Subject: Gait robot on a tilt table, for early rehabilitation

We equip neurological rehabilitation clinics and want our own tilt-table gait robot. It should take a patient who can't stand from lying to fully upright and move both legs through a walking pattern at any angle between. We plan 40 a year. It is a premium product: safety and reliability come before cost, but we can't carry expensive tooling.

Patients are 1.50 to 1.85 m tall and weigh up to 135 kg. Either foot must be able to take the full weight of 1,324 N, and the patient must be held up if the legs give way. We need the hip to move from 10 degrees back to 40 forward, the knee to bend 70, and the foot to move 15 up and 20 down, at up to 30 steps a minute.

Patients arrive by hoist or from a hospital bed, so the lying surface must come down to 900 mm. A therapist of 120 kg must be able to stand on the base.

Treatment rooms have 3.2 m ceilings. Allow 2.9 by 1.5 m of floor, moving parts included. The machine must roll through double doors 1.4 m wide and 2.1 m high, and weigh no more than 500 kg.

Supply is one 230 V socket through a standard IEC C13 cord, 2,200 W at most. Our therapist's computer has its own trolley and connects by Ethernet. IEC 60601-1 applies. Staff on either side must be able to stop everything. After a mains cut, or with no electricity at all, they must still be able to get the patient down.

We assemble and weld in house, and have lathes, mills, saws and a press brake. Regular suppliers do casting, moulding, sheet work, plastics forming, printing, upholstery, plating, painting and circuit boards.

**Design reasoning**

## What a 135 kg patient asks of the machine

Three cases set the sizes:

- **Standing on one foot:** 1,324 N at a sole, with the leg's structure beside the patient, so the load also bends it sideways.
- **Lying flat:** the legs stick out level. With the longest leg, the patient's limb and an estimated 25 kg of links, drives and foot parts ask about 270 N m of the hip and 85 N m of the knee.
- **Legs giving way:** the whole weight hangs from above, perhaps on one strap.

At thigh and shank lengths of about 0.245 of body height, patients need 368 to 453 mm for each. I give the thigh 350 to 480 and the shank 330 to 460.

## How to walk someone who is lying down

| Choice | Taken | Rejected, and why |
|---|---|---|
| Walking surface | Driven legs with footplates, in the air | Treadmill: useless until the patient is upright |
| Lift | Two masts, 810 mm clear between towers | One rear column: the flat bed reaches 980 mm behind its tilt axis, right where the column would stand |
| Tilt | Linear actuator on a lever | Gear motor on the axis: about 1,300 N m to hold at the worst tilt, plus a brake |
| Leg motors | Beside the reducer, by belt | In line: a 190 mm hip servo behind the reducer ends 608 mm from the middle before any cover, and blocks the hollow shaft |

## Lifting and tilting

About 360 kg moves with the lift, or 3.5 kN. Each mast has a 25 x 5 ball screw hanging from its upper support, driven by a gear motor rated at 6 kN on the screw. Either has the force for the whole load.

The load hangs furthest ahead of the masts with the bed half-way up: (1,324 N x 0.78 m + 195 kg x 9.81 x 0.68 m) / 2 = 1.17 kN m per mast. Two carriages 174 mm apart turn that into 6.7 kN each, against a rating of 26.5 kN. The 40 x 120 x 3 mast sees about 45 MPa.

Flat, bed and patient ask about 970 N m at the tilt axis. The 10 kN actuator has a 150 mm lever there, so 1,500 N m. Upright the lever is shortest, 137 mm, which gives 1,370 N m against about 860. Half-way the need peaks at about 1,300 N m, but there the lever is about 200 mm. The 90 degrees take 290 of its 300 mm stroke, and it locks itself.

## Six joints that know their torque

Each joint has a 48 V servo with a brake, a toothed belt and a hollow 100:1 strain wave reducer.

| Joint | Rated / peak | Speed | Worst need |
|---|---|---|---|
| Hip | 275 / 420 N m | 90 deg/s | 270 N m flat, close to the rating; more under body weight |
| Knee | 120 / 204 N m | 180 deg/s | 85 N m flat; more under body weight |
| Ankle | 120 / 204 N m | 150 deg/s | 1,324 N x 0.11 m = 146 N m on the ball of the foot |

At 30 steps a minute a 70 degree knee bend in 0.8 s peaks near 137 deg/s. A torque flange sits between reducer and link. A steel dog runs in a closed pocket and stops each joint 1 to 2 degrees past its range, out of reach of fingers.

## Legs that fit every patient

Each link carries two 20 mm rods that slide through the housing below; a hand lever clamps one of them. The thigh rods lie 260 mm outboard of the foot's middle: 1,324 x 260 / (2 x 785 mm³) = 219 MPa, which asks for hardened shaft. The links are milled from 7075 in one piece with the rod sockets, so no joint sits in the crank.

Each hip unit slides 60 mm outward on two 30 mm shafts. One gear motor turns a left-hand and a right-hand screw, which move both.

## Holding the patient up

The winch gives 35 N m on a strap radius of 24 mm, or 1.46 kN. Two separate slings hang on a 28 mm bar through both head cheeks. With everything on one sling, 1,324 x 105 / 2,155 mm³ = 65 MPa.

## What each family is made of

At 40 a year, formed covers and laser-cut plate need little tooling. Injection moulds and dies would not pay back.

| Pieces | Material | Process and what it asks |
|---|---|---|
| Base, masts, yoke, back frame | S235; the two bars in the head S355 | Sawn tube and laser-cut plate, welded; precision seats are machined afterwards |
| Joint carriers | 6061 | Laser-cut, seats bored or milled; one plate serves both sides |
| Thigh and shank links | 7075 | Milled |
| Leg rods, width shafts | Hardened shaft steel | Sawn from stock |
| Trunnions, winch shaft | 42CrMo4 | Turned |
| Large covers | ABS | Vacuum formed, so drafted and round-edged |
| Hoods, cuff shells, bindings | PA12 | Printed |
| Footplates | 7075 | Laser-cut, drilled |
| Back pad | Plywood, foam | Routed, covered |

Servos, reducers, torque flanges, rails, ball screws, actuator, bearings, harness straps and the medical power supply are bought.

## Power, cables and getting down

The supply feeds a 48 V bus. A battery works every axis after a mains cut. With no power at all, ratchet cranks fit the tilt actuator, both lift screws and the width screws; the lift needs two people. Four stop buttons, on both hips and both towers, drop two contactors.

The trunk cable climbs the left tower, follows the lift in an energy chain and passes round the tilt axis. Each joint has its own board, so only supply and bus run down the leg. The torque lead passes through the hollow reducer.

## Building and servicing it

1. Weld the base; fit castors, feet and base cover, then the electrical panel.
2. Bolt on masts and rails; fit yoke and ball screws.
3. Hang the back frame on its trunnions and pin the actuator.
4. Fit width slides, winch and pad.
5. Fit the leg joints and links, then feet and leg cables; the rest is wired as it is fitted.
6. Close the remaining covers.

The covers are screwed on, and slots in the motor plates tension the belts.

## Check against the brief

The model doesn't yet have the changes that this list asks for before release: it still has the smaller knee and hip reducers, servos and torque flanges and the weaker winch, and nothing in its head is sized for slack. Its base still lacks the step's board and the further joists under the wells.

- **Patient height:** met by the limb ranges for average proportions. The longest shank has 7 mm to spare, so tall patients must be measured before release and the rods lengthened if needed.
- **Joint ranges:** met; hip 15 back to 45 forward, knee 80, foot 20 up and 25 down, where 10, 40, 70, 15 and 20 were asked.
- **Lying to upright:** met, 90 degrees of tilt; walking at the angles between is to be tested loaded.
- **30 steps a minute:** met on speed; to be tested loaded, above all lying flat, where the hip has almost no margin on its rated torque; the larger hip drive must cover that too.
- **1,324 N on either foot:** missed in mid stride. The knee's 204 N m peak holds it only within 154 mm of the load line, about 16 degrees of lean on the longest shank, and the hip's 420 N m only within 317 mm. Heavy patients must walk with the harness taking part of their weight. Before release, knee and hip need larger reducers, servos and torque flanges, sized for the longest lever in the stride; their weight adds to the hip's load lying flat.
- **Sideways stiffness:** the weak spot of slim adjustable legs. I estimate 23 mm of give at the foot under full weight, 41 at the longest setting; to be tested, and the rods made thicker if the gait suffers.
- **Holding the patient:** met at rest, 1.46 kN; a sudden drop is to be tested. Caught suddenly, even without slack, the weight doubles to 2.65 kN, or 64 N m, beyond the winch's rating. The parts around the winch bear it. All on one side, it puts 129 MPa in the sling bar and about 189 in the bar that the winch straps turn over; S355 this thick yields at 345, and 22 mm bars would see 266 and about 390. The winch shaft sees 2,650 x 90 / 785 mm³ = 304 MPa, about where C45 yields, so it is quenched and tempered 42CrMo4, which yields at 750. A 50 N m load cell would be overloaded, so the one that holds the winch motor takes 100. Before release, the winch must be stronger, and the force after the slack that walking needs must be worked out and held against the winch, its shaft, its load cell and both bars.
- **Lying surface:** met, 818 mm of 900.
- **Therapist on the base:** the tread strip's joists hold, with about 140 MPa in one under 120 kg, and S235 yields at 235; the front step and front well are to be tested. Between the step's ribs a heel puts 1,177 N x 97 / 4 / 267 mm³ = 107 MPa in a 100 mm strip of the 4 mm ABS, which yields near 40. So the step needs a board under its cover, and so does the tread strip unless its 1.5 mm plate is shown to bear a heel. The rear well is not a step, but it can still be stepped on, and bare plastic is no floor for 120 kg. So 9 mm plywood on four joists lies under it. There 120 kg put about 87 MPa in one joist and, where the joists leave 100 mm between them, 1,177 N x 100 / 4 / 1,350 mm³ = 22 MPa in a 100 mm strip of the board. The weak spot is behind the last joist, where the board sticks out 55 mm: all the weight on its edge would put 1,177 N x 55 / 1,350 mm³ = 48 MPa in such a strip. To be tested too, there above all. The front well's joists leave 200 mm, so its board sees 44 MPa; 9 mm birch plywood bears about 46 along the grain and 32 across. Before release, the front board needs another joist in each of its two gaps, and the rear board one under its back edge.
- **Ceiling:** met, about 2.86 m of 3.2 with the bed flat, the lift at its top and the longest leg raised.
- **Floor:** met, about 2.63 by 1.36 m of 2.9 by 1.5 with legs, handrails and hip units fully out.
- **Doors:** met, about 1.26 m wide and 1.73 m high with the bed flat and down, for doors of 1.4 by 2.1.
- **Foot clearance:** the longest leg clears the well by about 153 mm under the screw heads, upright, foot level and lift at the top.
- **Mass:** met by estimate. The specification says 371 kg; adding up the pieces gives about 424 of the 500 allowed. The castors carry 600.
- **Power:** not shown, even with the present motors. 9.5 A x 230 V = 2,185 W leaves 15 W of 2,200, and only if the 2,000 W supply is 91.5% efficient. Its data must prove that before release, and the larger leg and winch motors must be checked against it.
- **Ethernet and C13 cord:** met, by a gateway with an RJ45 socket and a 10 A C14 inlet.
- **Stopping and getting down:** provided; to be tested with staff.
- **IEC 60601-1:** to be tested.
- **Cost:** not costed.

design.py (build123d, millimetres) builds the pieces and their assembly, and ends with product, the parts list, where each made piece names the folder of its shop programs. Its other words: bodies: what moves as one, the first standing still; joins: how the copies of a body hold; joints: a tree, each at 0 in the pose drawn; stops: copies that meet at the end of a range; loops: pins that close a linkage; couples: gears, screws, belts and cables; cables: drawn only; order: each copy with the way it comes from, and how far; show: about six seconds of the product at work; bends: pressed aside as the other moves; carries: the load of its use; yearly: how many are made in a year; spec: the ratings, loads, sizes and flows of such a product; drives: what moves each axis; tools: tool points with their payload; harnesses: wires and cables with their ends, holds and runs, cut to length. Part 1 of 6:

FILE: design.py
"""Flexbot tilt-table gait trainer: base, two lift towers, tilting back, head winch and two exoskeleton legs."""

import functools
import math
from collections import defaultdict
from typing import NamedTuple

from build123d import *


# Frames: the base has the product's frame (x to the patient's left, y to the rear). The bed's frame has its origin
# amid the hip axes, with z toward the head. A leg joint's frame lies on its axis at the reducer's seat, x outward.
X, Y, Z, O = Vector(1, 0, 0), Vector(0, 1, 0), Vector(0, 0, 1), Vector(0, 0, 0)
CUT, KEEP = Mode.SUBTRACT, Mode.INTERSECT
FAR = (-3000, 3000)
SIDES = {1: "left", -1: "right"}
CLEAR = {3: 3.4, 4: 4.5, 5: 5.5, 6: 6.6, 8: 9, 10: 11, 12: 13.5}  # ISO 273 medium
SINK = {3: 6, 4: 7.5, 5: 9, 6: 11, 8: 14}  # counterbores for ISO 4762
LEAD_IN, EDGE_BREAK = 0.5, 0.3
PAINT = 0.07  # room for the coat under a screw head
TRIM = 12  # a forming tool runs on so far past the cover's rim

HIP_HEIGHT, LEAN = 1200, 20
STRIDE = {1: (-10, 8, -11), -1: (9, 0, -5)}  # flexion of hip, knee and ankle
BED = Pos(0, 0, HIP_HEIGHT) * Rot(-LEAN, 0, 0)


def polar(r, angle):
    return r * math.cos(math.radians(angle)), r * math.sin(math.radians(angle))


def circle_of(x, pcd, count, start=0):
    """Points of a bolt circle about the x axis."""
    return [(x, *polar(pcd / 2, start + 360 * k / count)) for k in range(count)]


def both(points):
    """The points and their mirror images across x = 0."""
    return [(s * x, y, z) for s in SIDES for x, y, z in points]


def symmetric(half):
    return [*half, *((-c[0], *c[1:]) for c in reversed(half) if c[0])]


def oblong(us, vs, r=0):
    return [(us[0], vs[0], r), (us[1], vs[0], r), (us[1], vs[1], r), (us[0], vs[1], r)]


def span(size, middle=0):
    return middle - size / 2, middle + size / 2


class Screws(NamedTuple):
    """A pattern of like screws: the points under their heads, and the way their shanks point."""

    kind: str
    d: float
    length: float
    points: list
    way: Vector

    def moved(self, by):
        return self._replace(points=[Vector(p) + by for p in self.points])


# ---------------------------------------------------------------- Sizes

BASE_WALL, SKIRT_Z, DECK_Z, WELL_Z = 4, 70, 190, 110
DECK_PLAN = oblong(span(1160), (-600, 1460), 60)
NOSE_REAR, NOSE_EDGE, NOSE_DRAFT, CROWN_Y, CROWN_Z, CROWN_R, CROWN_SLOPE = -436, 72, 3, -625, 223, 1150, 13
NOSE_PLAN = symmetric([(0, -955, 1300), (548, -908, 260), (600, NOSE_REAR, 85)])
CROWN_PEAK = CROWN_Z + CROWN_R * (1 / math.cos(math.radians(CROWN_SLOPE)) - 1)
NOSE_CROWN = [(CROWN_Y + y, CROWN_PEAK + z, r) for y, z, r in symmetric([(0, 0, CROWN_R), (*polar(750, -CROWN_SLOPE), 0), (750, -450, 0)])]
FRONT_WELL = symmetric([(350, -422, 55), (350, -345, 35), (428, -300, 65), (428, 275, 60)])
REAR_WELL = symmetric([(392, 555, 55), (392, 1050, 55), (350, 1085, 45), (350, 1170, 55)])
TREAD_PLAN, TREAD_T = oblong(span(730), (330, 528), 12), 1.5
TREAD_PLATE_SCREWS = Screws("Tapping", 2.9, 6.5, both([(350, 345, DECK_Z + TREAD_T), (300, 360, DECK_Z + TREAD_T), (250, 505, DECK_Z + TREAD_T)]), -Z)
MAT_W, MAT_T, MAT_FRONT, MAT_DRAPE = 880, 2, -11.8, 36  # the last two in degrees, over the crown and the rear edge
HEM_W, HEM_T = 8, 1  # the mat's edge binding

# Towers and cabinet
TOWER_WALL, TOWER_IN, TOWER_SEAM, TOWER_OUT, TOWER_DRAFT = 3, 405, 427, 543, 4
TOWER_SIDE = [(310, 20, 90), (1090, 20, 90), (1090, 1615, 150), (625, 1615, 120), (485, 330, 500)]
CABINET_WALL, CABINET_FRONT, CABINET_BACK = 3, 1187, 1350
CABINET_FACE = oblong(span(1040), (130, 540), 45)
CABINET_FIELDS = [oblong(span(240, x), (328, 458), 22) for x in span(584)]  # raised in its front

# Back pad, back shell and head unit, in the bed's frame
PAD_FRONT, PAD_BACK, PAD_EDGE, VINYL = 110, 178, 32, 1
PAD_FACE = symmetric([(300, 60, 50), (300, 370, 60), (368, 420, 60), (368, 915, 300), (245, 1208, 55)])
SHELL_WALL, SHELL_DEPTH, SHELL_BOTTOM = 3, 97, 470
SHELL_FACE = symmetric([(364, 350, 80), (364, 915, 300), (242, 1205, 80)])
HEAD_WALL, HEAD_LOW, HEAD_SEAM, HEAD_TOP, HEAD_DRAFT, HEAD_OPEN = 3, 1222, 1293, 1362, 4, 125
HEAD_HALF, HEAD_TIP, HEAD_BOW, HEAD_REAR = 157, -255, 16, 240
HEAD_PLAN = symmetric([(0, HEAD_TIP, 450), (HEAD_HALF, HEAD_TIP + HEAD_BOW, 34), (HEAD_HALF, HEAD_REAR, 34)])
HEAD_CHIN = [(-300, 1500), (-300, 1285), (-195, HEAD_LOW, 80), (400, HEAD_LOW), (400, 1500)]

# Hip housing and handrail, in the bed's frame
HIP_WALL, HIP_DRAFT = 3, 1.5
HIP_INNER, HIP_STEP, HIP_WEB, HIP_SEAM, HIP_OUTER, HIP_HOOD = 192, 292, 330, 362, 500, 520
HIP_FRONT, HIP_REAR, HIP_TAIL, HIP_LOW, HIP_TOP, HOOD_LOW = -219, 105, 190, -92, 368, 190
HIP_BELLY = [(HIP_FRONT, HIP_LOW, 55), (HIP_TAIL, HIP_LOW, 50), (HIP_TAIL, 5, 50), (HIP_REAR, 30, 12)]
RAIL_X, RAIL_Z, RAIL_BEND = 359, 246, 60
RAIL_WAY = [(RAIL_X, -505, RAIL_Z), (182, -520, 312), (46, -520, 314)]

# Knee and ankle housings, in the joint's frame
POD_WALL, POD_DRAFT = 3, 1.5
POD_BULGE, POD_INNER, POD_SEAM, POD_TAIL, POD_OUTER = -94, -18, 17, 59, 103
POD_TOP, POD_LOW, POD_CHEEK = 120, -90, 165
POD_NOSE = [(-114, POD_TOP, 26), (-100, POD_LOW, 26), (40, POD_LOW, 55)]
KNEE_HOLLOW = [(96, -28, 50), (104, 8, 20)]  # room for the shank link when the knee bends
KNEE_RUMP = [(236, 96, 35), (236, 190, 35)]
ANKLE_TOP, ANKLE_LOW = ({y: z + (y - start) / run for y in (126, POD_CHEEK, 262)} for start, z, run in ((62, POD_TOP, -5), (40, POD_LOW, 4)))
ANKLE_RUMP = [(262, ANKLE_LOW[262], 26), (262, ANKLE_TOP[262], 26)]  # it passes behind the knee's rump on the shortest shank
POD_SIDES = {  # whole housing, cheek over the rods, hump over the motor
    "knee": (
        [*POD_NOSE, *KNEE_HOLLOW, *KNEE_RUMP, (125, 190, 40), (55, POD_TOP, 30)],
        [*POD_NOSE, *KNEE_HOLLOW, (POD_CHEEK, 8 + (POD_CHEEK - 104) * 2 / 3, 24), (POD_CHEEK, POD_TOP, 24)],
        [(140, 32, 30), *KNEE_RUMP, (125, 190, 40), (92, 157, 24), (92, 42, 24)],
    ),
    "ankle": (
        [*POD_NOSE, *ANKLE_RUMP, (62, POD_TOP, 60)],
        [*POD_NOSE, (POD_CHEEK, ANKLE_LOW[POD_CHEEK], 40), (POD_CHEEK, ANKLE_TOP[POD_CHEEK], 24), (62, POD_TOP, 60)],
        [(126, ANKLE_LOW[126], 24), *ANKLE_RUMP, (126, ANKLE_TOP[126], 24)],
    ),
}

# Base frame
SILL_X, SILL_Y, SILL_Z, SILL_W = 485, (-690, 1426), (66, DECK_Z - BASE_WALL), 60
SILL_IN = SILL_X - SILL_W / 2
WELL_FLOOR, DECK_BOARD_T = WELL_Z - BASE_WALL, 9
FLOOR_JOISTS = [(y, WELL_FLOOR - DECK_BOARD_T) for y in (-335, -75, 185, 610, 750, 900, 1060)]  # y, top; three under the front well, four under the rear
TREAD_JOIST_Y = (380, 482)
STEP_RIB_X, STEP_RIB_Y = range(-400, 401, 100), (-820, -525)
CASTOR_Y, CASTOR_X, CASTOR_Z = (-640, 1340), 360, 131
FOOT_X, FOOT_Y, FOOT_BLOCK_Z = 404, (-415, 1138), (120, 140)
DOUBLER_T = 6
CASTOR_SCREWS = Screws("Cap", 8, 16, [(x, y, -3) for x in (-40, 40) for y in (-30, 30)], Z)
DECK_SCREWS = Screws("Button", 5, 12, [(SILL_X, y, DECK_Z) for y in (-304, 265, 1138)], -Z)
PANEL_SCREWS = Screws("Button", 6, 16, [(SILL_X, y, DECK_Z + 3) for y in (1378, 1412)], -Z)
MAST_WINDOW = oblong((426, 532), (555, 1045), 14)
BOND_STUD = (-SILL_X, 1250, SILL_Z[1])

# Masts, rails and ball screws
SKIM = 1
MAST_PAD_Z = (SILL_Z[1], SILL_Z[1] + 16 - SKIM)
MAST_X, MAST_Y, MAST_Z = (480, 520), 750, (MAST_PAD_Z[1] + 12 - SKIM, 1570)
MAST_FRONT, MAST_REAR = span(120, MAST_Y)
MAST_FOOT_Y, GUSSET_X = 708, (490, 496)
MAST_FOOT = oblong((450, 524), span(284, MAST_FOOT_Y), 6)
MAST_SCREWS = Screws("Cap", 12, 25, [(x, y, MAST_Z[0]) for x in (468, 507) for y in span(244, MAST_FOOT_Y)], -Z)
LIFT_RANGE, LIFT_LEAD = (-840, 240), 5  # at the top the longest leg swings clear of the deck with the bed upright
LIFT_RAIL_X, LIFT_RAIL_W, LIFT_RAIL_Z = MAST_X[0] - 10, 23, (230, MAST_Z[1])
RAIL_SEAT_Y, RAIL_SEAT_T = (MAST_Y - 14.5, MAST_Y + 10.5), 12
CARRIAGE_Z, CARRIAGE_X = (1112, 1286), LIFT_RAIL_X - 40
RAIL_SCREWS = Screws("Cap", 6, 20, [(LIFT_RAIL_X - 13, MAST_Y, z) for z in range(LIFT_RAIL_Z[0] + 40, LIFT_RAIL_Z[1], 60)], X)
SPINDLE = Vector(478, 865, 0)
NUT_Z, NUT_LENGTH, BUFFER, BRACKET_T, THRUST_T = 1210, 51, 20, 12, 20
SUPPORT_D, SUPPORT_Z, SUPPORT_W = 57, (-30, 22), 68  # support unit FK20: spigot, ends from its seat, flange
BUFFER_Z = (NUT_Z + LIFT_RANGE[0] - BUFFER, NUT_Z + NUT_LENGTH + LIFT_RANGE[1])
BRACKET_Z, THRUST_Z = BUFFER_Z[0] - BRACKET_T + SKIM, BUFFER_Z[1] + BUFFER - SUPPORT_Z[0]
BRACKET_PLAN = symmetric([(MAST_X[1] - SPINDLE.X, MAST_REAR - SPINDLE.Y), (MAST_X[1] - SPINDLE.X, 40, 8)])
BRACKET_LAND = oblong(span(140), (-40, 70))
SPINDLE_KEY, SPINDLE_KEY_Z, SPINDLE_KEY_Y, KEYWAY_Y = 6, (-58, -8), (6.5, 12.5), 12.8  # DIN 6885 on a shaft of 20; z from the gear motor's seat
SPINDLE_TOP, NUT_BLOCK_Z, NUT_BLOCK_W = THRUST_Z + SUPPORT_Z[1] + 14, (10, 45), 76
NUT_BLOCK_PLAN = [(x, y, r) for y, x, r in symmetric([(NUT_BLOCK_W / 2, CARRIAGE_X - SPINDLE.X, 0), (NUT_BLOCK_W / 2, 34, 10)])]
NUT_BORE = 41
SUPPORT_SCREWS = Screws("Cap", 6, 25, [(*polar(35, 45 + 90 * k), 12) for k in range(4)], -Z)
NUT_SCREWS = Screws("Cap", 6, 20, [(*polar(25.5, 45 + 90 * k), 6.2) for k in range(4)], Z)
STAY_Z, STAY_Y, LUG_X = (240, 1400), (715, 1022), (MAST_X[1], MAST_X[1] + 6)
STAY_SCREWS = Screws("Cap", 6, 14, [(MAST_X[1] + 2, y, 0) for y in span(44, MAST_Y)], -X)
TOWER_SCREWS = Screws("Button", 5, 12, [(TOWER_OUT, y, 0) for y in (MAST_Y, 960)], -X)
LUG_SCREW = Screws("Button", 5, 12, [(TOWER_OUT, 595, 625)], -X)
TOWER_POSTS = [(MAST_X[1], 990, 0)]
TOWER_PANEL_SCREWS = Screws("Button", 5, 12, [(TOWER_IN, 990, z) for z in STAY_Z] + [(TOWER_IN, 660, 260)], X)
TOWER_TOE = (468, 218)  # x, z of the screw in the shell's flared front
TOWER_STOP = Plane((TOWER_OUT, 650, 830), x_dir=-Z, z_dir=X)
SLOT_Y, SLOT_TOP, BRUSH_T = (712, 812), 1545, 1.5

# Energy chain: it hangs from the lift plate and from a stay of the left mast
CHAIN_W, CHAIN_END, CHAIN_FOOT, CHAIN_LENGTH, TRUNK_D = 26, 36, (16, 23), 760, 14
CHAIN_INSIDE, CHAIN_WALL = 18, 1.5
CHAIN_MOVING, CHAIN_FIXED = (Vector(MAST_X[1] - CHAIN_FOOT[1], y, z) for y, z in ((934, 1268), (1044, 1010)))
CHAIN_SCREWS = Screws("Button", 5, 16, [(CHAIN_FOOT[0], -21, z) for z in span(20)], X)

# Flange bearings UCFL204 and UCFL208: length, width, bolt pitch, bolt hole, flange, housing, height, inner ring, grub screw
FLANGE_UNIT = {20: (113, 60, 90, 12, 12, 25.5, 33, 28, 6), 40: (175, 100, 144, 14, 15, 36, 51, 52, 8)}
BEARING_SCREWS = {20: Screws("Cap", 10, 25, [(x, 0, 12) for x in (-45, 45)], -Z), 40: Screws("Cap", 12, 30, [(x, 0, 15) for x in (-72, 72)], -Z)}

# Worm gear motor with a hollow shaft
WORM_WIDTH, WORM_OFFSET, WORM_END, WORM_PINS = 66, 25, 150, (-73, 19)
WORM_WHEEL_D, WORM_WHEEL_W = 50, 20
WORM_HOLES = [(x, y) for x in span(48) for y in span(48)]
WORM_SCREWS = Screws("Cap", 6, 25, [(x, y, BRACKET_T) for x, y in WORM_HOLES], -Z)

# Hand cranks for lift, tilt and width, kept on the electrical panel
CRANK_HEX, CRANK_SOCKET, CRANK_D, CRANK_OFF = 8, 10, 10, 12
CRANK_WAY = [(0, 0, -60), (0, 0, 0), (160, 0, 0), (160, 0, 100)]
CRANK_PLACES, CRANK_CLIPS = [(-290, 290), (-315, 315)], (35, 125)
CRANK_PORT = Plane(SPINDLE + Z * (TOWER_SIDE[2][1] - (SPINDLE.X - TOWER_SEAM) * math.tan(math.radians(TOWER_DRAFT))), z_dir=Z.rotate(Axis.Y, TOWER_DRAFT))
CLIP_SCREW = Screws("Button", 4, 6, [Y * (3.5 - CRANK_OFF)], -Y)  # its tip stays inside the panel, clear of the units behind

# Lift yoke and tilt drive
PIVOT, LEVER_TIP = Vector(0, 320, 380), Vector(0, 484, 257)  # in the bed's frame
TILT_AXIS, TILT_RANGE = (BED * Pos(PIVOT)).position, (LEAN - 90, LEAN)
ACTUATOR_FOOT, ACTUATOR_EYE = TILT_AXIS + Vector(0, 640, -82), (BED * Pos(LEVER_TIP)).position
ACTUATOR_SHUT, ACTUATOR_STROKE, CLEVIS_D = 470, 300, 12
YOKE_Z, YOKE_ARM_X, FORK_X = sum(CARRIAGE_Z) / 2, (116, 128), (17, 25)
YOKE_TUBE = (span(60, MAST_Y), span(120, YOKE_Z))
YOKE_ARM_FIXTURE = [TILT_AXIS + Vector(0, 92, -20), Vector(0, MAST_Y - 44, YOKE_Z)]  # screws hold the plate here while its edges are chamfered
YOKE_TAIL_FIXTURE = [ACTUATOR_FOOT + Vector(0, -30, -80), Vector(0, MAST_Y + 50, YOKE_Z + 6)]
LIFT_PLATE_X = (CARRIAGE_X - 12, CARRIAGE_X - SKIM)
CARRIAGE_HOLES = [(y, z) for y in span(35) for z in span(35)]
CARRIAGE_SCREWS = Screws("Cap", 6, 20, [(LIFT_PLATE_X[0], MAST_Y + y, at + z) for at in CARRIAGE_Z for y, z in CARRIAGE_HOLES], X)
NUT_BLOCK_SCREWS = Screws("Button", 8, 30, [(LIFT_PLATE_X[0], SPINDLE.Y + y, NUT_Z + z) for y in (-26, 0, 26) for z in span(19, sum(NUT_BLOCK_Z) / 2)], X)
LIFT_PLATE_TOP = NUT_Z + NUT_BLOCK_Z[1] + 3
WELD_GAP = 0.15

# Back frame and width slides, in the bed's frame
SPINE_X, SPINE_Y, SPINE_Z = (80, 140), (PAD_BACK, PAD_BACK + 40), (70, 1325)
SPINE_MID = sum(SPINE_X) / 2
RIB_X = (SPINE_X[1], SPINE_X[1] + BRACKET_T)
BEAM_TUBE, END_PLATE_X = ((290, 340), (150, 250)), (580, 592)
BEAM_END = END_PLATE_X[0] - 12 + SKIM
SHAFT_BORE, SHAFT_START = 30.05, RIB_X[1] - 4
SLIDE_Y, SHAFT_Z, LEAD_Z, WIDTH_RANGE, WIDTH_LEAD = 248, (75, 235), 288, (0, 60), 4
BUSH_X, BUSH_LENGTH, SLED_Y, WIDTH_NUT_X, COLLAR = (376, 456), 72, (SLIDE_Y - 42 + SKIM, SLIDE_Y - 30), 318, 16
BUSH_HOLES = [(x, z) for x in span(58) for z in span(58)]
BUSH_SCREWS = Screws("Cap", 8, 25, [(at + x, SLED_Y[0], high + z) for at in BUSH_X for high in SHAFT_Z for x, z in BUSH_HOLES if not (at + x > 450 and high < 100)], Y)
WIDTH_NUT_SCREWS = Screws("Cap", 6, 20, [(x, SLED_Y[0], LEAD_Z) for x in span(20, WIDTH_NUT_X)], Y)
SHAFT_SCREWS = Screws("Cap", 10, 30, [(RIB_X[0], SLIDE_Y, z) for z in SHAFT_Z], X)
END_SCREWS = Screws("Cap", 8, 25, [(END_PLATE_X[1], 315, z) for z in (178, 200, 222)], -X)
END_PINS = [(END_PLATE_X[0] + 1, y, z) for y, z in ((303, 161), (327, 239))]
TRUNNION_SCREWS = Screws("Cap", 8, 20, circle_of(RIB_X[1] + 10, 60, 4, 45), -X)
PAD_SCREWS = Screws("Cap", 6, 14, [(SPINE_MID, SPINE_Y[0] + 3, z) for z in (110, 640, 1020)], -Y)
SHELL_SCREWS = Screws("Button", 5, 12, [(SPINE_MID, PAD_BACK + SHELL_DEPTH, z) for z in (520, 1080)], -Y)
SHELL_NOTCH = (span(2 * SPINE_X[1] + 8), (PAD_BACK, SPINE_Y[1] + 16), (1150, 1300))  # spine and winch cable
PLY_T = 15

# Beam hood
HOOD_X, HOOD_Y, HOOD_Z, HOOD_WALL = (236, 606), (194, 352), (20, 356), 3
HOOD_SCREWS = Screws("Button", 5, 20, [(HOOD_X[1], 248, 155), (HOOD_X[1], 315, 285)], -X)
HOOD_FRONT_SCREW = Screws("Tapping", 2.9, 6.5, [(524, HOOD_Y[0] - PAINT, 312)], Y)

# Head unit: winch
CHEEK_X, HEAD_CEILING = (SPINE_X[0] - 6, SPINE_X[0]), HEAD_TOP - HEAD_WALL
WINCH, GUIDE_BAR, STRAP_X, STRAP_W, STRAP_T = Vector(0, -165, 1272), Vector(0, 72, 1250), 185, 38, 1.5
CORE_R, ROLLER_R, ROLLER_W = 14, 13, 48
DRUM_R, DRUM_W, WINCH_HALF, CELL_T, TAKE_UP = 23.2, 48, 207, 40, 400  # DRUM_R: over the wound strap
DRUM_HUB, DRUM_WEB, DRUM_PIN = -60, (-34, -22), -47  # along x, from the strap's middle
ANCHOR_SCREW, STRAP_SLOT = Screws("Cap", 6, 60, [X * (DRUM_W / 2 + 2)], -X), oblong(span(STRAP_W + 3), span(4.4), 2.2)
GUIDE_BAR_D, JOURNAL_D = 28, 19.98
FALL_BAR, FALL_CAP_T, SLIDER_AT = Vector(0, 112, 1270), 4, 70  # a second bar through both cheeks anchors the fall straps
HEAD_SLOTS = ((WINCH, 2 * CORE_R + 4), (GUIDE_BAR, GUIDE_BAR_D + 3), (FALL_BAR, GUIDE_BAR_D + 3))
ROLLER_SCREW = Screws("Button", 6, 12, [X * (WINCH_HALF + 2)], -X)
CELL_SCREWS = Screws("Cap", 8, 20, [(CHEEK_X[1], WINCH.Y, z) for z in span(74, WINCH.Z)], -X)
KEEPERS = [(-192, 1241), (-128, 1331)]  # one keeps the winch strap on its drum, one stows the fall strap; neither bears the patient
KEEPER_D, BOSS_END = 10, 146
KEEPER_WAY = [(BOSS_END - 15, 0, 0), (222, 0, 0), (222, 0, -26)]
KEEPER_SCREW = Screws("Button", 4, 10, [Vector(KEEPER_WAY[-1]) + Vector(KEEPER_D / 2 + PAINT, 0, 5.5)], -X)
HEAD_TIE_Y = (-130, 120)
HEAD_SCREWS = Screws("Button", 5, 12, [(x, 0, HEAD_TOP) for x in (-45, 45)], -Z)
HEAD_ROW_X, HEAD_ROW_Z, HOOK_Z = (60, 110), 1302, 1238
PAD_BUTTON = (162, PAD_FRONT, 1159)


class Servo(NamedTuple):
    name: str
    frame: float
    corner: float
    length: float
    pilot: float
    pcd: float
    thread: int
    shaft: float
    reach: float


class Drive(NamedTuple):
    """A leg joint: a hollow strain wave unit to its maker's sizes, with its carrier, belt and servo."""

    name: str
    size: int
    od: float  # flange
    flange: float
    pcd: float
    screw: int
    body: float
    depth: float  # behind the seat
    face: float  # output face, before the seat
    end: float  # input end, behind the seat
    bore: float
    out_d: float
    out_pcd: float
    out_count: int
    out_screw: int
    in_d: float
    in_pcd: float
    in_screw: int
    sensor_d: float  # torque flange
    link: float  # its face, before the seat
    dog: tuple  # stop dog: thickness, width of its lug
    carrier: float
    servo: Servo
    teeth: tuple  # on the reducer, on the servo, in the belt
    belt_angle: float
    range: tuple  # flexion
    sense: int  # flexion turns this way about x
    notch: tuple  # middle and half the angle between the hard stops, angle from the middle to a screw
    rating: tuple  # rated and peak N m, degrees a second


# Leg drives
HIP_SERVO = Servo("Hip servo", 60, 8, 190, 50, 70, 5, 14, 30)
KNEE_SERVO = Servo("Knee servo", 80, 40, 100, 50, 70, 5, 14, 30)
HIP = Drive("hip", 40, 175, 13, 158, 6, 140, 33, 32, 39.5, 46, 120, 72, 12, 6, 66, 56, 5, 100, 63, (10, 20), 20, HIP_SERVO, (48, 24, 130), 90, (-15, 45), -1, (15, 32, 0), (275, 420, 90))
KNEE = Drive("knee", 25, 115, 9, 102, 4, 90, 27.5, 21, 33.5, 29, 76, 57, 12, 4, 42, 35.5, 3, 88, 35, (5, 16), 15, KNEE_SERVO, (48, 32, 120), 36, (0, 80), 1, (40, 41, 15), (120, 204, 180))  # the peak is the reducer's; the brake holds 300
ANKLE = KNEE._replace(name="ankle", belt_angle=5, range=(-25, 20), sense=-1, notch=(-2.5, 24, 15), rating=(*KNEE.rating[:2], 150))  # the patient on the ball of one foot asks 146
HIP_BORE = HIP.body + 0.15
REDUCTION, BELT_PITCH, BELT_W, MOTOR_PLATE, MOTOR_PLATE_T = 100, 5, 15, 94, 6
PULLEY_END, ENCODER_POST, BOARD_POST, TUBE_END = 35, 36, 6, 59  # from the carrier's outer face
PILOT, TUBE_ROOT, KEY, KEY_X = 3, 9, 5, (9, 29)  # DIN 6885 key
RING_WALL, POCKET_CORNER = 2, 3.5  # the wall that keeps fingers from the stop dog
RING_RELIEF = oblong((-26, 100), span(200))  # room for the hip shell's edge
ENCODER_SCREWS = Screws("Cap", 3, 6, [(6, 0, z) for z in span(46)], -X)
MOTOR_PLATE_SCREWS = Screws("Cap", 5, 16, [(MOTOR_PLATE_T, y, z) for y in span(72) for z in span(72)], -X)
JOINT_BOARD, JOINT_BOARD_AT, LEAD_AT = (82, 60), 109, 57  # the last two from the servo's axis

# Links
HIP_SEAT, LIMB, CRANK, ROD_X = 378, 360, 50, 68  # CRANK: from a link's outer face to its rods
PATIENT_N, LIMB_KG = 1324, {"thigh": 13.5, "shank": 6.3, "foot": 2}  # a 135 kg patient, and what the drives swing of him
LIMB_RANGE = {"thigh": (350, 480), "shank": (330, 460)}
LINK_W, LINK_T, LINK_END, HUB_CAP, SPIGOT = 45, 20, 150, 4, 20
ROD_D, ROD_Y, ROD_TOP, ROD_PINS, BLOCK_END, BLOCK_T = 20, (-30, 30), 156, (163, 180), 207, 28
ROD_SCREWS = Screws("Set", 3, 4, [(CRANK - BLOCK_T / 2, y, 10 - BLOCK_END) for y in ROD_Y], X)
BLOCK_SIDE = [(-45, -BLOCK_END, 3), (45, -BLOCK_END, 3), (45, -LINK_END, 9), (-45, -LINK_END, 9)]
LINK_RECESS, RECESS_DEPTH = oblong(span(34), (-92, -56), 5.5), 1.5
GUIDE_Z, GUIDE_X, GUIDE_PITCH, LOCK_Y, CAP_LENGTH = (56, 112), (52, 84), 24, 52, 43
GUIDE_MID, LINER_D, LINER_LENGTH, SLIT = sum(GUIDE_Z) / 2, 23, 25, 2  # liners: ISO 3547
GUIDE_PLAN = [(KNEE.carrier, -21), (GUIDE_X[0], -21, 9), (GUIDE_X[0], -46, 5), (GUIDE_X[1], -46, 10), (GUIDE_X[1], 64, 3), (GUIDE_X[0], 64, 3), (GUIDE_X[0], 21, 9), (KNEE.carrier, 21)]
GUIDE_RELIEFS = [[(10, z), (42, z), (42, z + rise)] for z, rise in zip(GUIDE_Z, (23, -23))]  # room for the knee's belt, on either leg
GUIDE_SCREWS = Screws("Cap", 8, 30, [(0, y, GUIDE_MID - GUIDE_PITCH / 2) for y in span(26)], X)
SENSOR_D, SENSOR_SCREW = 12, Screws("Set", 4, 8, [(ROD_X + 14, 0, GUIDE_MID)], -X)
POD_POSTS = [(-70, -52), (-76, 82), (52, -39)]
POD_WINDOW, POD_VENT = oblong((-42, 74), (52, 109), 12), (POD_OUTER, 5, -20)
PORT_X, ROD_PORTS = 74, (27, 30)
GROMMET_HOLE = 22  # passes a Mega-Fit 2x2 plug with its latch, so finished cables are threaded through the covers

# Cuffs and feet; x from the bed's middle
CUFF_X, CUFF_Z, CUFF_H, CUFF_R, CUFF_FOAM = 90, 158, 122, {"thigh": 76, "shank": 66}, 5
CUFF_ARM_X, CUFF_ROD_Y, CUFF_ROD_Z, CUFF_ROD = (186, 201), 97, span(34), 145
CUFF_ROD_D, CUFF_STRAP_W, CUFF_STRAP_T, CUFF_GAP, CUFF_CORNER = 16, 72, 3, 4, 16
BRACKET_SIDE = oblong(span(66), span(22, GUIDE_MID + GUIDE_PITCH / 2), 4)
FOOT_MID, SOLE_Z, FOOTPLATE_T, ANKLE_LINK_X = 105, -100, 10, (194, 209)
TREAD_Z, HEEL_X, HEEL_T = SOLE_Z + FOOTPLATE_T, 173, 20  # the ankle link's heel lies on the footplate
SOLE_PLAN = [(FOOT_MID + x, y, r) for x, y, r in symmetric([(58, -160, 34), (52, 90, 45)])]
SOLE_SCREWS = Screws("Button", 5, 20, [(x, y, SOLE_Z) for x in span(64, FOOT_MID) for y in (-125, 50)], Z)
TREAD_SCREWS = Screws("Button", 8, 25, [(x, y, SOLE_Z) for x, ys in ((HEEL_X + 8, (-30, 0, 30)), (ANKLE_LINK_X[1] - 8, (-15, 15))) for y in ys], Z)
BINDING_Z = TREAD_Z + 11
BINDING_SCREWS = Screws("Cap", 5, 12, [(FOOT_MID, y, BINDING_Z + 5) for y in (-79, 30)], -Z)
FOOT_STRAPS = {"Toe": (-118, 46), "Instep": (-40, 82)}  # y, height of the outer leg
ARCH_R, ARCH_TAIL, LADDER_W, LADDER_T = 45, 36, 18, 2.5
CLAMP_SIDE, CLAMP_T, CLAMP_PITCH = oblong(span(44), span(16), 3), 2, 22

# Hip arm and what the hip carrier holds, in the bed's frame
HIP_BACK = HIP_SEAT + HIP.carrier
ARM_X, ARM_Y, ARM_Z = (462, 502), (-145, -105), (55, 135)
ARM_SCREWS = Screws("Cap", 8, 30, [(HIP_SEAT, y, z) for y in (-156, -93) for z in (64, 126)], X)
ARM_COVER_X = (456, 518)
ARM_COVER_SCREWS = Screws("Button", 5, 25, [(ARM_COVER_X[1], y, sum(ARM_Z) / 2) for y in (20, 160)], -X)
ARM_NUTS = [(ARM_X[1], y, z) for _, y, z in ARM_COVER_SCREWS.points]
HIP_WINDOW = oblong((-169, 260), (44, 184), 16)
GUARD_Y, GUARD_Z, CARRIER_REAR, FEED_Z = (HIP_REAR - 4, HIP_REAR - 2), (46, 182), 51, 115
GUARD_SCREWS = Screws("Button", 4, 10, [(HIP_SEAT + HIP.carrier / 2, GUARD_Y[1], z) for z in (108, 168)], -Y)
SOCKET_Y, RAIL_D, RAIL_WALL = (-195, -125), 28, 4
RAIL_SWING, RAIL_BUSH_D, RAIL_BUSH, RAIL_WASHER = 120, 32, 20, 2
CAM_Y = (SOCKET_Y[1] + RAIL_WASHER - 0.3, SOCKET_Y[1] + RAIL_WASHER + 19.7)  # it squeezes the friction washer
RAIL_PATH = [(RAIL_X, SOCKET_Y[1] + 27, RAIL_Z), *RAIL_WAY]
CAM_PIN = Axis((RAIL_X, sum(CAM_Y) / 2, RAIL_Z), X.rotate(Axis.Y, -RAIL_SWING / 2))
LATCH = Vector(RAIL_X, sum(SOCKET_Y) / 2, RAIL_Z)  # indexing plunger, from the handrail's axis
LATCH_D, LATCH_PIN, LATCH_TIP, LATCH_STROKE, LATCH_Z = 20, 12, 7, 8, (RAIL_BUSH_D / 2, HIP_TOP - RAIL_Z + 2.5)
SOCKET_SCREWS = Screws("Cap", 8, 55, [(2 * RAIL_X - HIP_SEAT, y, z) for y in (-180, -140) for z in span(52, RAIL_Z)], X)
CLEAT_SCREWS = Screws("Cap", 5, 20, [(HIP_SEAT + 10, SOCKET_Y[0] - 9, z) for z in (25, 72)], Y)
FRONT_SCREWS = {s: Screws("Tapping", 4.2, 13, [(x, HIP_FRONT + abs(x - HIP_SEAM) * math.tan(math.radians(HIP_DRAFT)), z) for z in (11, 86)], Y.rotate(Axis.Z, s * HIP_DRAFT)) for s, x in ((1, 403), (-1, 343))}
HOOD_POSTS, BELLY_POSTS, BULGE_POSTS = [(-145, 335), (-105, 335)], [(84, -44)], [(-84, 298), (0, 296)]
STOP_X, STOP_Z = 438, 138
STOP_BUTTON = Plane((STOP_X, HIP_FRONT + (STOP_X - HIP_SEAM) * math.tan(math.radians(HIP_DRAFT)), STOP_Z), x_dir=Z, z_dir=-FRONT_SCREWS[1].way)
HIP_PORTS = [(448, 32), (420, 32)]  # x, y of the leg cables' ways out, underneath
CORD_PORT = Plane((HIP_OUTER, 108, -33), z_dir=X)
PENDANT_ROOT, PENDANT_TURN, PENDANT_DIP, PENDANT_T, PENDANT_BEND = -88, 20, 22, 4, 6
PENDANT_MAGNET = ((-10, 30), (-25, -10), (0, 3))

BRACKET_WINDOW = oblong(span(70), span(26, GUIDE_MID + GUIDE_PITCH / 2), 5)
HIP_HUB_WINDOW = oblong(span(106), span(106), 53)
LINK_NOTCH = [(-26, -108, 7), (-86, -53, 14), (-142, -66, 14), (-184, -108, 7)]  # way of the raised thigh link
LINK_NOTCH_X = 383
RAIL_NOTCH = oblong(span(26, HIP_FRONT + 2), span(32, RAIL_Z), 6.5)
LATCH_NOTCH, LATCH_NOTCH_X = oblong(span(LATCH_D + 2, LATCH.Y), span(26, HIP_TOP - 2), 6.5), span(LATCH_D + 2, LATCH.X)

# Electrical panel. Units: width, depth, height, then x of the middle and z of the foot of each
PANEL_T, PANEL_FOOT, UNIT_LOW, UNIT_HIGH = 3, 1421, 225, 450
UNITS = {
    "Servo supply": (260, 64, 127, (-335, UNIT_LOW)),
    "Battery": (146, 115, 186, (-127, UNIT_LOW)),
    "Backup unit": (66, 120, 125, (-16, UNIT_LOW)),
    "Drive breaker": (40, 85, 80, (50, UNIT_LOW)),
    "Contactor": (45, 85, 80, (102, UNIT_LOW), (154, UNIT_LOW)),
    "Brake chopper": (60, 55, 160, (214, UNIT_LOW)),
    "Gateway": (50, 28, 80, (440, UNIT_LOW + 20)),
    "Logic supply": (100, 40, 70, (10, UNIT_HIGH)),
    "Safety relay": (45, 112, 75, (128, UNIT_HIGH)),
}
PANEL_WINDOWS = {"Drive breaker": (32, 28), "Gateway": (18, 16)}  # for the main switch's rocker and the Ethernet socket
INLET, FAN, RESET = (-440, 480), (420, 460), (255, 500)
EARTH_STUDS = [(-350, 490), (-270, 440), (-490, 300)]  # from the inlet, to the supply, to the frame
CONTROLLER_BOARD, CONTROLLER_AT = (130, 90), (320, 320)
DISTRIBUTION_BOARD, TRAY_Y, TRAY_Z = (130, 100), (PAD_BACK + 6, PAD_BACK + 9), 640
DECK_PORT, PORT_D = (430, 1260, DECK_Z), 44

# The nets on each kind of plug, from pin 1 on
BUS = ("+48V", "+48V", "+24V", "CANH", "GND", "GND", "GND", "CANL")
POWER, LOGIC, TAP = ("+48V", "GND"), ("+24V", "GND"), ("+24V", "GND", "CANH", "CANL")
LEG_POWER, TRUNK_POWER = (tuple(net for net in POWER for _ in range(count)) for count in (2, 3))
LOGIC_IN = ("RAW24", "GND")
TRUNK = ("+24V", "S11", "S21", "CANH", None, "GND", "S12", "S22", "CANL", None)  # spare ways keep it out of the bus sockets
SAFETY = ("+24V", "T11", "T21", "SAFE", None, None, "GND", "S12", "S22", None, None, None)
STOP_PINS = {1: ("S11", "CHAIN1", "S21", "CHAIN2"), -1: ("CHAIN1", "S12", "CHAIN2", "S22")}
TOWER_STOP_PINS = {1: ("T11", "TOWER1", "T21", "TOWER2"), -1: ("TOWER1", "S11", "TOWER2", "S21")}
BACKUP_PINS = ("MAINS_FAIL", "BATTERY_LOW", "GND")
BRIDGE, ENCODER_PINS, LENGTH_PINS = ("+3V3", "SIG+", "SIG-", "GND"), ("+3V3", "GND", "LIMIT1", "LIMIT2", "CS", "SCK", "MISO"), ("+3V3", "LENGTH", "GND")
POWER_SOCKETS = {  # x, y, nets, turn
    CONTROLLER_BOARD: [(-44, 18, TRUNK_POWER, 0), (46, -22, TRUNK_POWER, 0)],
    DISTRIBUTION_BOARD: [(-14, -12, TRUNK_POWER, 0), (-45, -34, LEG_POWER, 0), (45, -34, LEG_POWER, 0)],
    JOINT_BOARD: [(12, 10, LEG_POWER, 180)],
}
ONWARD_SOCKET = (12, -10)  # Mini-Fit beside the Mega-Fit inlet: neither plug enters the other's socket, so no cable can pass by its fuse
SOCKET_PEG = {4: Vector(5.33, -5.62), 6: Vector(8.18, -5.62)}  # Molex Mega-Fit 76829, by its ways


# ---------------------------------------------------------------- Features that the pieces share


def outline(corners, inset=0):
    """The face inside corners (u, v, radius), moved in by inset."""
    points = [Vector(c[0], c[1]) for c in corners]
    if sum(a.cross(b).Z for a, b in zip(points, points[1:] + points[:1])) < 0:
        corners, points = corners[::-1], points[::-1]
    turns = []
    for k, p in enumerate(points):
        a, b = (p - points[k - 1]).normalized(), (points[(k + 1) % len(points)] - p).normalized()
        turn = math.atan2(a.cross(b).Z, a.dot(b))
        inward, hand = Z.cross(a + b).normalized(), math.copysign(1, turn)
        p += inward * (inset / math.cos(turn / 2))
        r = corners[k][2] - hand * inset if any(corners[k][2:]) else 0
        reach = r * math.tan(abs(turn) / 2)
        turns.append((p - a * reach, p + inward * (hand * r * (1 / math.cos(turn / 2) - 1)), p + b * reach))
    edges = []
    for k, (start, middle, end) in enumerate(turns):
        if (start - turns[k - 1][2]).length > 1e-6:
            edges.append(Edge.make_line(turns[k - 1][2], start))
        if (end - start).length > 1e-6:
            edges.append(Edge.make_three_point_arc(start, middle, end))
    return Face(Wire(edges))


def slab(axis, between, corners, mode=Mode.ADD, inset=0):
    """Extrudes an outline along X (y, z), Y (x, z) or Z (x, y) between two coordinates."""
    plane = Plane.YZ if axis == X else Plane.XZ if axis == Y else Plane.XY
    extrude(Pos(axis * min(between)) * (plane * outline(corners, inset)), amount=abs(between[1] - between[0]), dir=axis, mode=mode)


def block(xs, ys, zs, mode=Mode.ADD):
    slab(Z, zs, oblong(xs, ys), mode)


def bosses(points, way, d, length, mode=Mode.ADD):
    add([Solid.make_cylinder(d / 2, length, Plane(p, z_dir=way)) for p in points], mode=mode)


def holes(points, way, d, depth):
    bosses(points, way, d, depth, CUT)


def disc(axis, between, d, mode=Mode.ADD):
    bosses([axis * min(between)], axis, d, abs(between[1] - between[0]), mode)


def box_tube(axis, between, us, vs, wall):
    """A length of EN 10219 hollow section."""
    slab(axis, between, oblong(us, vs, 2 * wall))
    slab(axis, between, oblong(us, vs, 2 * wall), CUT, wall)


def creases(part):
    """The edges at which two faces meet at an angle."""
    beside = defaultdict(list)
    for face in part.faces():
        for edge in face.edges():
            beside[edge].append(face.normal_at(edge @ 0.5))
    return [edge for edge, normals in beside.items() if normals[0].dot(normals[-1]) < 0.99]


def tub(plane, corners, depth, edge, draft, wall, crown=None):
    """A drafted, round-edged body on the outline, shrunk by wall. crown: (axis, corners) of a side profile that shapes its top."""
    way, slope = math.copysign(1, depth), math.radians(draft)
    prism = Solid.extrude_taper(Pos(0, 0, -TRIM) * outline(corners, wall / math.cos(slope) - TRIM * math.tan(slope)), Z * (abs(depth) + TRIM - wall), draft)
    with BuildPart() as body:
        add(plane.location * (prism if way > 0 else prism.mirror(Plane.XY)))
        if crown:
            slab(crown[0], FAR, crown[1], KEEP, wall)
        fillet([e for e in creases(body.part) if way * plane.to_local_coords(e @ 0.5).Z > 0], edge - wall)
    return body.part


def cove(body, plane, way, wall, radius):
    """Blends the hollow creases between a body's tubs on the outside."""
    if not wall:
        fillet([e for e in creases(body) if way * plane.to_local_coords(e @ 0.5).Z > 0], radius)


def skin(body, wall, plane, way):
    """A formed cover: the body less its room, trimmed at the rim."""
    add(body(0))
    add(body(wall), mode=CUT)
    split(bisect_by=plane, keep=Keep.TOP if way > 0 else Keep.BOTTOM)


def other_hand(part):
    with BuildPart() as twin:
        add(mirror(part, Plane.YZ, mode=Mode.PRIVATE))
    return twin.part


class Band(NamedTuple):
    """A bent strip. It starts at the plane's origin along its x, lies on its z side, and is centred on its y."""

    plane: Plane
    width: float
    thickness: float
    steps: tuple  # a straight length, or (angle, inner radius)


def band(strip, mode=Mode.ADD):
    t, at, heading, lower, upper = strip.thickness, O, 0, [], []
    for step in strip.steps:
        up = Vector(*polar(1, heading + 90))
        if isinstance(step, tuple):
            angle, r = step
            reach = r + t if angle > 0 else -r
            centre = at + up * reach
            for edges, radius in ((lower, reach), (upper, reach - t)):
                edges.append(Edge.make_three_point_arc(*(centre - Vector(*polar(radius, heading + 90 + angle * f)) for f in (0, 0.5, 1))))
            heading += angle
        else:
            for edges, start in ((lower, at), (upper, at + up * t)):
                edges.append(Edge.make_line(start, start + Vector(*polar(step, heading))))
        at = lower[-1] @ 1
    side = Face(Wire([*lower, Edge.make_line(at, upper[-1] @ 1), *upper[::-1], Edge.make_line(Y * t, O)]))
    extrude(strip.plane.location * Rot(90, 0, 0) * side, amount=strip.width / 2, both=True, mode=mode)


def bent_path(points, radius):
    with BuildLine() as path:
        FilletPolyline(*points, radius=radius)
    return path.wire()


def bent_tube(points, radius, d, bore=0):
    path = bent_path(points, radius)
    with BuildSketch(Plane(path @ 0, z_dir=path % 0)) as section:
        Circle(d / 2)
        if bore:
            Circle(bore / 2, mode=CUT)
    sweep(section.sketch, path)


def taut_loop(big, small, apart):
    """The face inside a band that runs round two radii, the small one along x from the big one."""
    slope = math.degrees(math.acos((big - small) / apart))
    a, b = Vector(*polar(big, slope)), Vector(*polar(small, slope)) + X * apart
    c, d = Vector(b.X, -b.Y), Vector(a.X, -a.Y)
    return Face(Wire([Edge.make_three_point_arc(a, X * -big, d), Edge.make_line(d, c), Edge.make_three_point_arc(c, X * (apart + small), b), Edge.make_line(b, a)]))


def clearance(screws, depth=None):
    holes(screws.moved(-screws.way).points, screws.way, CLEAR.get(screws.d, screws.d + 0.6), (depth or screws.length) + 1)


def counterbores(screws, depth):
    clearance(screws)
    holes(screws.points, -screws.way, SINK[screws.d], depth)


def tapped(screws, beyond=None):
    holes(screws.points, screws.way, screws.d, screws.length + (screws.d + 1 if beyond is None else beyond))


def drafted(axis, toward, draft):
    """The way into a wall that lies across axis and leans in by its draft as it runs toward the crown."""
    return axis * math.cos(math.radians(draft)) - toward * math.sin(math.radians(draft))


def lean(run, draft):
    return abs(run) * math.tan(math.radians(draft))


# ---------------------------------------------------------------- Fasteners

CAP_HEAD = {3: (5.5, 2.5), 4: (7, 3), 5: (8.5, 4), 6: (10, 5), 8: (13, 6), 10: (16, 8), 12: (18, 10)}  # across, key
BUTTON_HEAD = {3: (5.7, 2), 4: (7.6, 2.5), 5: (9.5, 3), 6: (10.5, 4), 8: (14, 5)}
NUT = {4: (7, 3.2, 5), 5: (8, 4.7, 6.2), 10: (16, 8.4, 11.4)}  # across, height, height with the locking collar
RIVET_NUT = {5: (7, 5, 12), 6: (9, 6, 14)}  # body, thread, length; drawn without the upset collar
PITCH = {3: 0.5, 4: 0.7, 5: 0.8, 6: 1, 8: 1.25, 10: 1.5, 12: 1.75, 16: 2, 20: 1.5, 22: 1.5}


def hexagon_corners(across):
    return [polar(across / math.sqrt(3), 60 * k) for k in range(6)]


def hexagon(between, across, mode=Mode.ADD):
    slab(Z, between, hexagon_corners(across), mode)


def make_cap_screw(d, length):
    across, key = CAP_HEAD[d]
    with BuildPart() as screw:
        disc(Z, (-length, 0), d)
        disc(Z, (0, d), across)
        hexagon((0.45 * d, d), key, CUT)
    return screw.part


def make_button_screw(d, length):
    across, key = BUTTON_HEAD[d]
    with BuildPart() as screw:
        with BuildSketch(Plane.XZ):
            with BuildLine():
                Polyline((0.7 * key, 0.55 * d), (0, 0.55 * d), (0, -length), (d / 2, -length), (d / 2, 0), (across / 2, 0), (across / 2, 0.08 * d))
                RadiusArc((0.7 * key, 0.55 * d), (across / 2, 0.08 * d), d)
            make_face()
        revolve(axis=Axis.Z)
        hexagon((0.2 * d, d), key, CUT)
    return screw.part


def make_tapping_screw(d, length):
    with BuildPart() as screw:
        disc(Z, (0, 0.7 * d), 1.9 * d)
        fillet(screw.edges().sort_by(Axis.Z)[-1], 0.35 * d)
        disc(Z, (-length, 0), d)
        hexagon((0.3 * d, d), 0.7 * d, CUT)
    return screw.part


def make_set_screw(d, length):
    with BuildPart() as screw:
        disc(Z, (-length, 0), d)
        hexagon((-0.4 * d, 0), d / 2, CUT)
    return screw.part


def make_standoff(d, length):
    with BuildPart() as standoff:
        hexagon((0, length), CAP_HEAD[d][0])
        disc(Z, (-1.5 * d, 0), d)
        disc(Z, (length - min(2.5 * d, length - 1), length), d, CUT)
    return standoff.part


def make_nut(d, locking=False):
    across, high, collar = NUT[d]
    with BuildPart() as nut:
        hexagon((0, high), across)
        if locking:
            disc(Z, (high, collar), 0.94 * across)
        disc(Z, FAR, d, CUT)
    return nut.part


def rivet_nut_holes(d, points, way):
    holes(points, way, RIVET_NUT[d][0], 4)


def make_pin(d, length):
    with BuildPart() as pin:
        disc(Z, (0, length), d)
        chamfer(pin.edges().filter_by(GeomType.CIRCLE), 0.1 * d)
    return pin.part


def make_ring(d, bore, length):
    with BuildPart() as ring:
        disc(Z, (0, length), d)
        disc(Z, (0, length), bore, CUT)
    return ring.part

# ---------------------------------------------------------------- Outer bodies; with a wall they give the room inside


@functools.cache
def base_body(wall):
    rim, top = Plane.XY.offset(SKIRT_Z), Plane.XY.offset(DECK_Z)
    with BuildPart() as body:
        add(tub(rim, DECK_PLAN, DECK_Z - SKIRT_Z, 28, 3, wall))
        for well, draft in ((FRONT_WELL, 16), (REAR_WELL, 6)):
            add(tub(top, well, WELL_Z - DECK_Z, 26, draft, -wall), mode=CUT)
        fillet([e for e in creases(body.part) if (e @ 0.5).Z > WELL_Z], 25 - wall)
        add(tub(rim, NOSE_PLAN, 220, NOSE_EDGE, NOSE_DRAFT, wall, (X, NOSE_CROWN)))
    return body.part


@functools.cache
def tower_shell_body(wall):
    return tub(Plane.YZ.offset(TOWER_SEAM), TOWER_SIDE, TOWER_OUT - TOWER_SEAM, 62, TOWER_DRAFT, wall)


@functools.cache
def tower_panel_body(wall):
    return tub(Plane.YZ.offset(TOWER_SEAM), TOWER_SIDE, TOWER_IN - TOWER_SEAM, 12, 3, wall)


@functools.cache
def cabinet_body(wall):
    with BuildPart() as body:
        add(tub(Plane.XZ.offset(-CABINET_BACK), CABINET_FACE, CABINET_BACK - CABINET_FRONT, 28, 3, wall))
        for field in CABINET_FIELDS:
            add(tub(Plane.XZ.offset(-CABINET_FRONT), field, 6, 8, 45, wall))
    return body.part


@functools.cache
def pad_body(wall):
    with BuildPart() as body:
        slab(Y, (PAD_FRONT + wall, PAD_BACK + TRIM), PAD_FACE, inset=wall)
        fillet(body.edges().group_by(Axis.Y)[0], PAD_EDGE - wall)
    return body.part


@functools.cache
def back_shell_body(wall):
    return tub(Plane.XZ.offset(-PAD_BACK), SHELL_FACE, -SHELL_DEPTH, 55, 9, wall)


@functools.cache
def head_top_body(wall):
    return tub(Plane.XY.offset(HEAD_SEAM), HEAD_PLAN, HEAD_TOP - HEAD_SEAM, 26, HEAD_DRAFT, wall)


@functools.cache
def head_bottom_body(wall):
    return tub(Plane.XY.offset(HEAD_SEAM), HEAD_PLAN, -100, 14, HEAD_DRAFT, wall, (X, HEAD_CHIN))


@functools.cache
def hip_outer_body(wall):
    seam = Plane.YZ.offset(HIP_SEAM)
    with BuildPart() as body:
        add(tub(seam, [*HIP_BELLY, (HIP_REAR, HIP_TOP - 60, 50), (HIP_FRONT, HIP_TOP - 60, 50)], HIP_OUTER - HIP_SEAM, 42, HIP_DRAFT, wall))
        hood = [(HIP_FRONT, HOOD_LOW, 16), (HIP_REAR, HOOD_LOW, 30), (HIP_REAR, HIP_TOP, 70), (HIP_FRONT, HIP_TOP, 24)]
        add(tub(seam, hood, HIP_HOOD - HIP_SEAM, 9, HIP_DRAFT, wall))
        cove(body.part, seam, 1, wall, 1)
    return body.part


@functools.cache
def hip_inner_body(wall):
    seam = Plane.YZ.offset(HIP_SEAM)
    with BuildPart() as body:
        add(tub(seam, [*HIP_BELLY, (HIP_REAR, HIP_TOP, 70), (HIP_FRONT, HIP_TOP, 24)], HIP_WEB - HIP_SEAM, 20, HIP_DRAFT, wall))
        step = [(HIP_FRONT, -26, 28), (-78, -18, 28), (-48, 62, 30), (50, 62, 30), (66, 140, 28), (HIP_FRONT, 200, 28)]
        add(tub(seam, step, HIP_STEP - HIP_SEAM, 22, HIP_DRAFT, wall))
        add(tub(seam, oblong((HIP_FRONT, 80), (76, HIP_TOP), 62), HIP_INNER - HIP_SEAM, 54, HIP_DRAFT, wall))  # over the motor
        cove(body.part, seam, -1, wall, 1)
    return body.part


@functools.cache
def pod_outer_body(joint, wall):
    whole, cheek, _ = POD_SIDES[joint]
    seam = Plane.YZ.offset(POD_SEAM)
    with BuildPart() as body:
        add(tub(seam, whole, POD_TAIL - POD_SEAM, 10, POD_DRAFT, wall))
        add(tub(seam, cheek, POD_OUTER - POD_SEAM, 19, POD_DRAFT, wall))  # over the rods
        cove(body.part, seam, 1, wall, 1.5 if joint == "knee" else 2)
    return body.part


@functools.cache
def pod_inner_body(joint, wall):
    whole, _, hump = POD_SIDES[joint]
    seam = Plane.YZ.offset(POD_SEAM)
    with BuildPart() as body:
        add(tub(seam, whole, POD_INNER - POD_SEAM, 10, POD_DRAFT, wall))
        add(tub(seam, hump, POD_BULGE - POD_SEAM, 14, POD_DRAFT, wall))  # over the motor
        cove(body.part, seam, -1, wall, 2)
    return body.part


# ---------------------------------------------------------------- Base


def on_sill(screws):
    return [(x, y, SILL_Z[1]) for x, y, _ in screws.points]


def make_base_sill():
    with BuildPart() as sill:
        box_tube(Y, SILL_Y, span(SILL_W, SILL_X), SILL_Z, 2.5)
        chamfer(sill.faces().filter_by(Axis.Y).edges(), EDGE_BREAK)  # the open ends are in reach under the skirt
        for screws in (DECK_SCREWS, PANEL_SCREWS):
            rivet_nut_holes(screws.d, on_sill(screws), -Z)
    return sill.part


def make_base_joist():
    with BuildPart() as joist:
        box_tube(X, span(2 * SILL_IN), span(80), (0, 40), 2)
        holes([O], Z, 7, 4)  # vent for welding
    return joist.part


def make_floor_joist():
    with BuildPart() as joist:
        box_tube(X, span(2 * SILL_IN), span(60), (-30, 0), 2)
        holes([Z * -30], Z, 7, 4)  # vent for welding
    return joist.part


def make_tread_joist():
    """Two of them carry whoever stands on the tread plate."""
    with BuildPart() as joist:
        box_tube(X, span(2 * SILL_IN), span(30), (-40, 0), 1.5)
        holes([Z * -40], Z, 7, 4)  # vent for welding
    return joist.part


def make_deck_board():
    """Carries whoever stands in the front well."""
    with BuildPart() as board:
        slab(Z, (WELL_FLOOR - DECK_BOARD_T, WELL_FLOOR), oblong(span(780), (-385, 235), 40))
    return board.part


def make_rear_deck_board():
    """The rear well is no step, but this carries whoever steps into it."""
    with BuildPart() as board:
        slab(Z, (WELL_FLOOR - DECK_BOARD_T, WELL_FLOOR), oblong(span(730), (580, 1145), 40))
    return board.part


def make_step_rib():
    """Sits astride the front joist and carries the nose under the step mat."""
    (front, rear), (near, far), top = STEP_RIB_Y, span(80, CASTOR_Y[0]), SILL_Z[1]
    with BuildPart() as rib:
        slab(X, span(3), [(front, top - 2, 4), (near, top - 36), (far, top - 36), (rear, top + 12, 4), (rear, CROWN_Z), (front, CROWN_Z)])
        bosses([(-5, CROWN_Y, CROWN_Z - CROWN_R)], X, 2 * (CROWN_R - BASE_WALL - 0.6), 10, KEEP)
        slab(X, FAR, oblong((near, far), (0, top), 4), CUT, -WELD_GAP)
    return rib.part


def make_castor_pad():
    with BuildPart() as pad:
        slab(Z, (0, 15), oblong(span(110), span(100), 6))
        disc(Z, FAR, 72, CUT)
        tapped(CASTOR_SCREWS)
    return pad.part


def make_foot_block():
    with BuildPart() as pad:
        slab(Z, FOOT_BLOCK_Z, [(-24, -28, 20), (SILL_IN - DOUBLER_T - FOOT_X, -28), (SILL_IN - DOUBLER_T - FOOT_X, 28), (-24, 28, 20)])
        disc(Z, FOOT_BLOCK_Z, 16, CUT)
    return pad.part


def make_foot_doubler():
    """Welded all round; it takes the foot's moment past the sill's thin wall to its corners."""
    with BuildPart() as doubler:
        slab(X, (SILL_IN - DOUBLER_T, SILL_IN), oblong(span(76), (SILL_Z[0] + 6, SILL_Z[1] - 6), 10))
    return doubler.part


def make_mast_pad():
    with BuildPart() as pad:
        slab(Z, MAST_PAD_Z, MAST_FOOT)
        slab(Z, FAR, oblong(span(36, SILL_X), span(184, MAST_FOOT_Y), 17), CUT)
        tapped(MAST_SCREWS)
    return pad.part


def make_levelling_foot():
    with BuildPart() as foot:
        Cone(35, 16, 18, align=(Align.CENTER, Align.CENTER, Align.MIN))
        disc(Z, (18, DECK_Z + 6), 16)
        hexagon((DECK_Z - 4, DECK_Z + 6), 8, CUT)
    return foot.part


def make_castor_fork():
    with BuildPart() as fork:
        slab(Y, span(46), [(30, -13), (-40, -13), (-54, -92, 12), (-28, -92, 12)])
        block(FAR, span(41), (-100, -16), CUT)
        disc(Z, (-13, -3), 64)
        slab(Z, (-3, 0), oblong(span(100), span(85), 8))
        bosses([(-38, -23, -78)], Y, 10, 46)
        clearance(CASTOR_SCREWS)
    return fork.part


def make_castor_wheel():
    with BuildPart() as wheel:
        disc(Y, span(32), 100)
        fillet(wheel.edges().filter_by(GeomType.CIRCLE), 6)
        disc(Y, span(40.6), 24)
        disc(Y, FAR, 10.1, CUT)
    return wheel.part


def make_base_cover():
    with BuildPart() as cover:
        skin(base_body, BASE_WALL, Plane.XY.offset(SKIRT_Z), 1)
        for side in SIDES:
            slab(Z, (DECK_Z - 10, DECK_Z + 1), [(side * x, y, r) for x, y, r in MAST_WINDOW], CUT)
        for screws in (DECK_SCREWS, PANEL_SCREWS):
            holes(both(screws.points), -Z, 7, 10)
        holes(both([(FOOT_X, y, DECK_Z) for y in FOOT_Y]), -Z, 19, BASE_WALL)
        holes(both([DECK_PORT]), -Z, PORT_D, BASE_WALL)
        holes([BOND_STUD], Z, 19, BASE_WALL)
        holes(TREAD_PLATE_SCREWS.points, -Z, 2.3, 10)
    return cover.part


def make_tread_plate():
    with BuildPart() as plate:
        slab(Z, (DECK_Z, DECK_Z + TREAD_T), TREAD_PLAN)
        clearance(TREAD_PLATE_SCREWS)
    return plate.part


def step_mat():
    """Lies over the nose's crown and down its rear edge."""
    centre, wall = Vector(0, CROWN_Y, CROWN_Z - CROWN_R), Vector(0, *polar(1, NOSE_DRAFT))
    rear = math.degrees(math.asin(((Vector(0, NOSE_REAR, SKIRT_Z) - centre).dot(wall) - NOSE_EDGE) / (CROWN_R - NOSE_EDGE))) - NOSE_DRAFT
    up = Vector(0, *polar(1, 90 - MAT_FRONT))
    return Band(Plane(centre + up * CROWN_R, x_dir=up.cross(X), z_dir=up), MAT_W, MAT_T, (3, (MAT_FRONT - rear + 0.25, CROWN_R), 2.5, (-MAT_DRAPE, NOSE_EDGE)))


def side_hem():
    mat = step_mat()
    return Band(mat.plane.offset(MAT_T), HEM_W, HEM_T, tuple((step[0], step[1] + MAT_T) if isinstance(step, tuple) else step for step in mat.steps))


def front_hem():
    return side_hem()._replace(width=MAT_W - 2 * HEM_W, steps=(HEM_W,))


# ---------------------------------------------------------------- Towers


def stay_nuts(z):
    return [(MAST_X[1], y, z) for _, y, _ in STAY_SCREWS.points]


def make_mast():
    with BuildPart() as mast:
        box_tube(Z, MAST_Z, MAST_X, (MAST_FRONT, MAST_REAR), 3)
        for z in (*STAY_Z, CHAIN_FIXED.Z):
            rivet_nut_holes(STAY_SCREWS.d, stay_nuts(z), -X)
    return mast.part
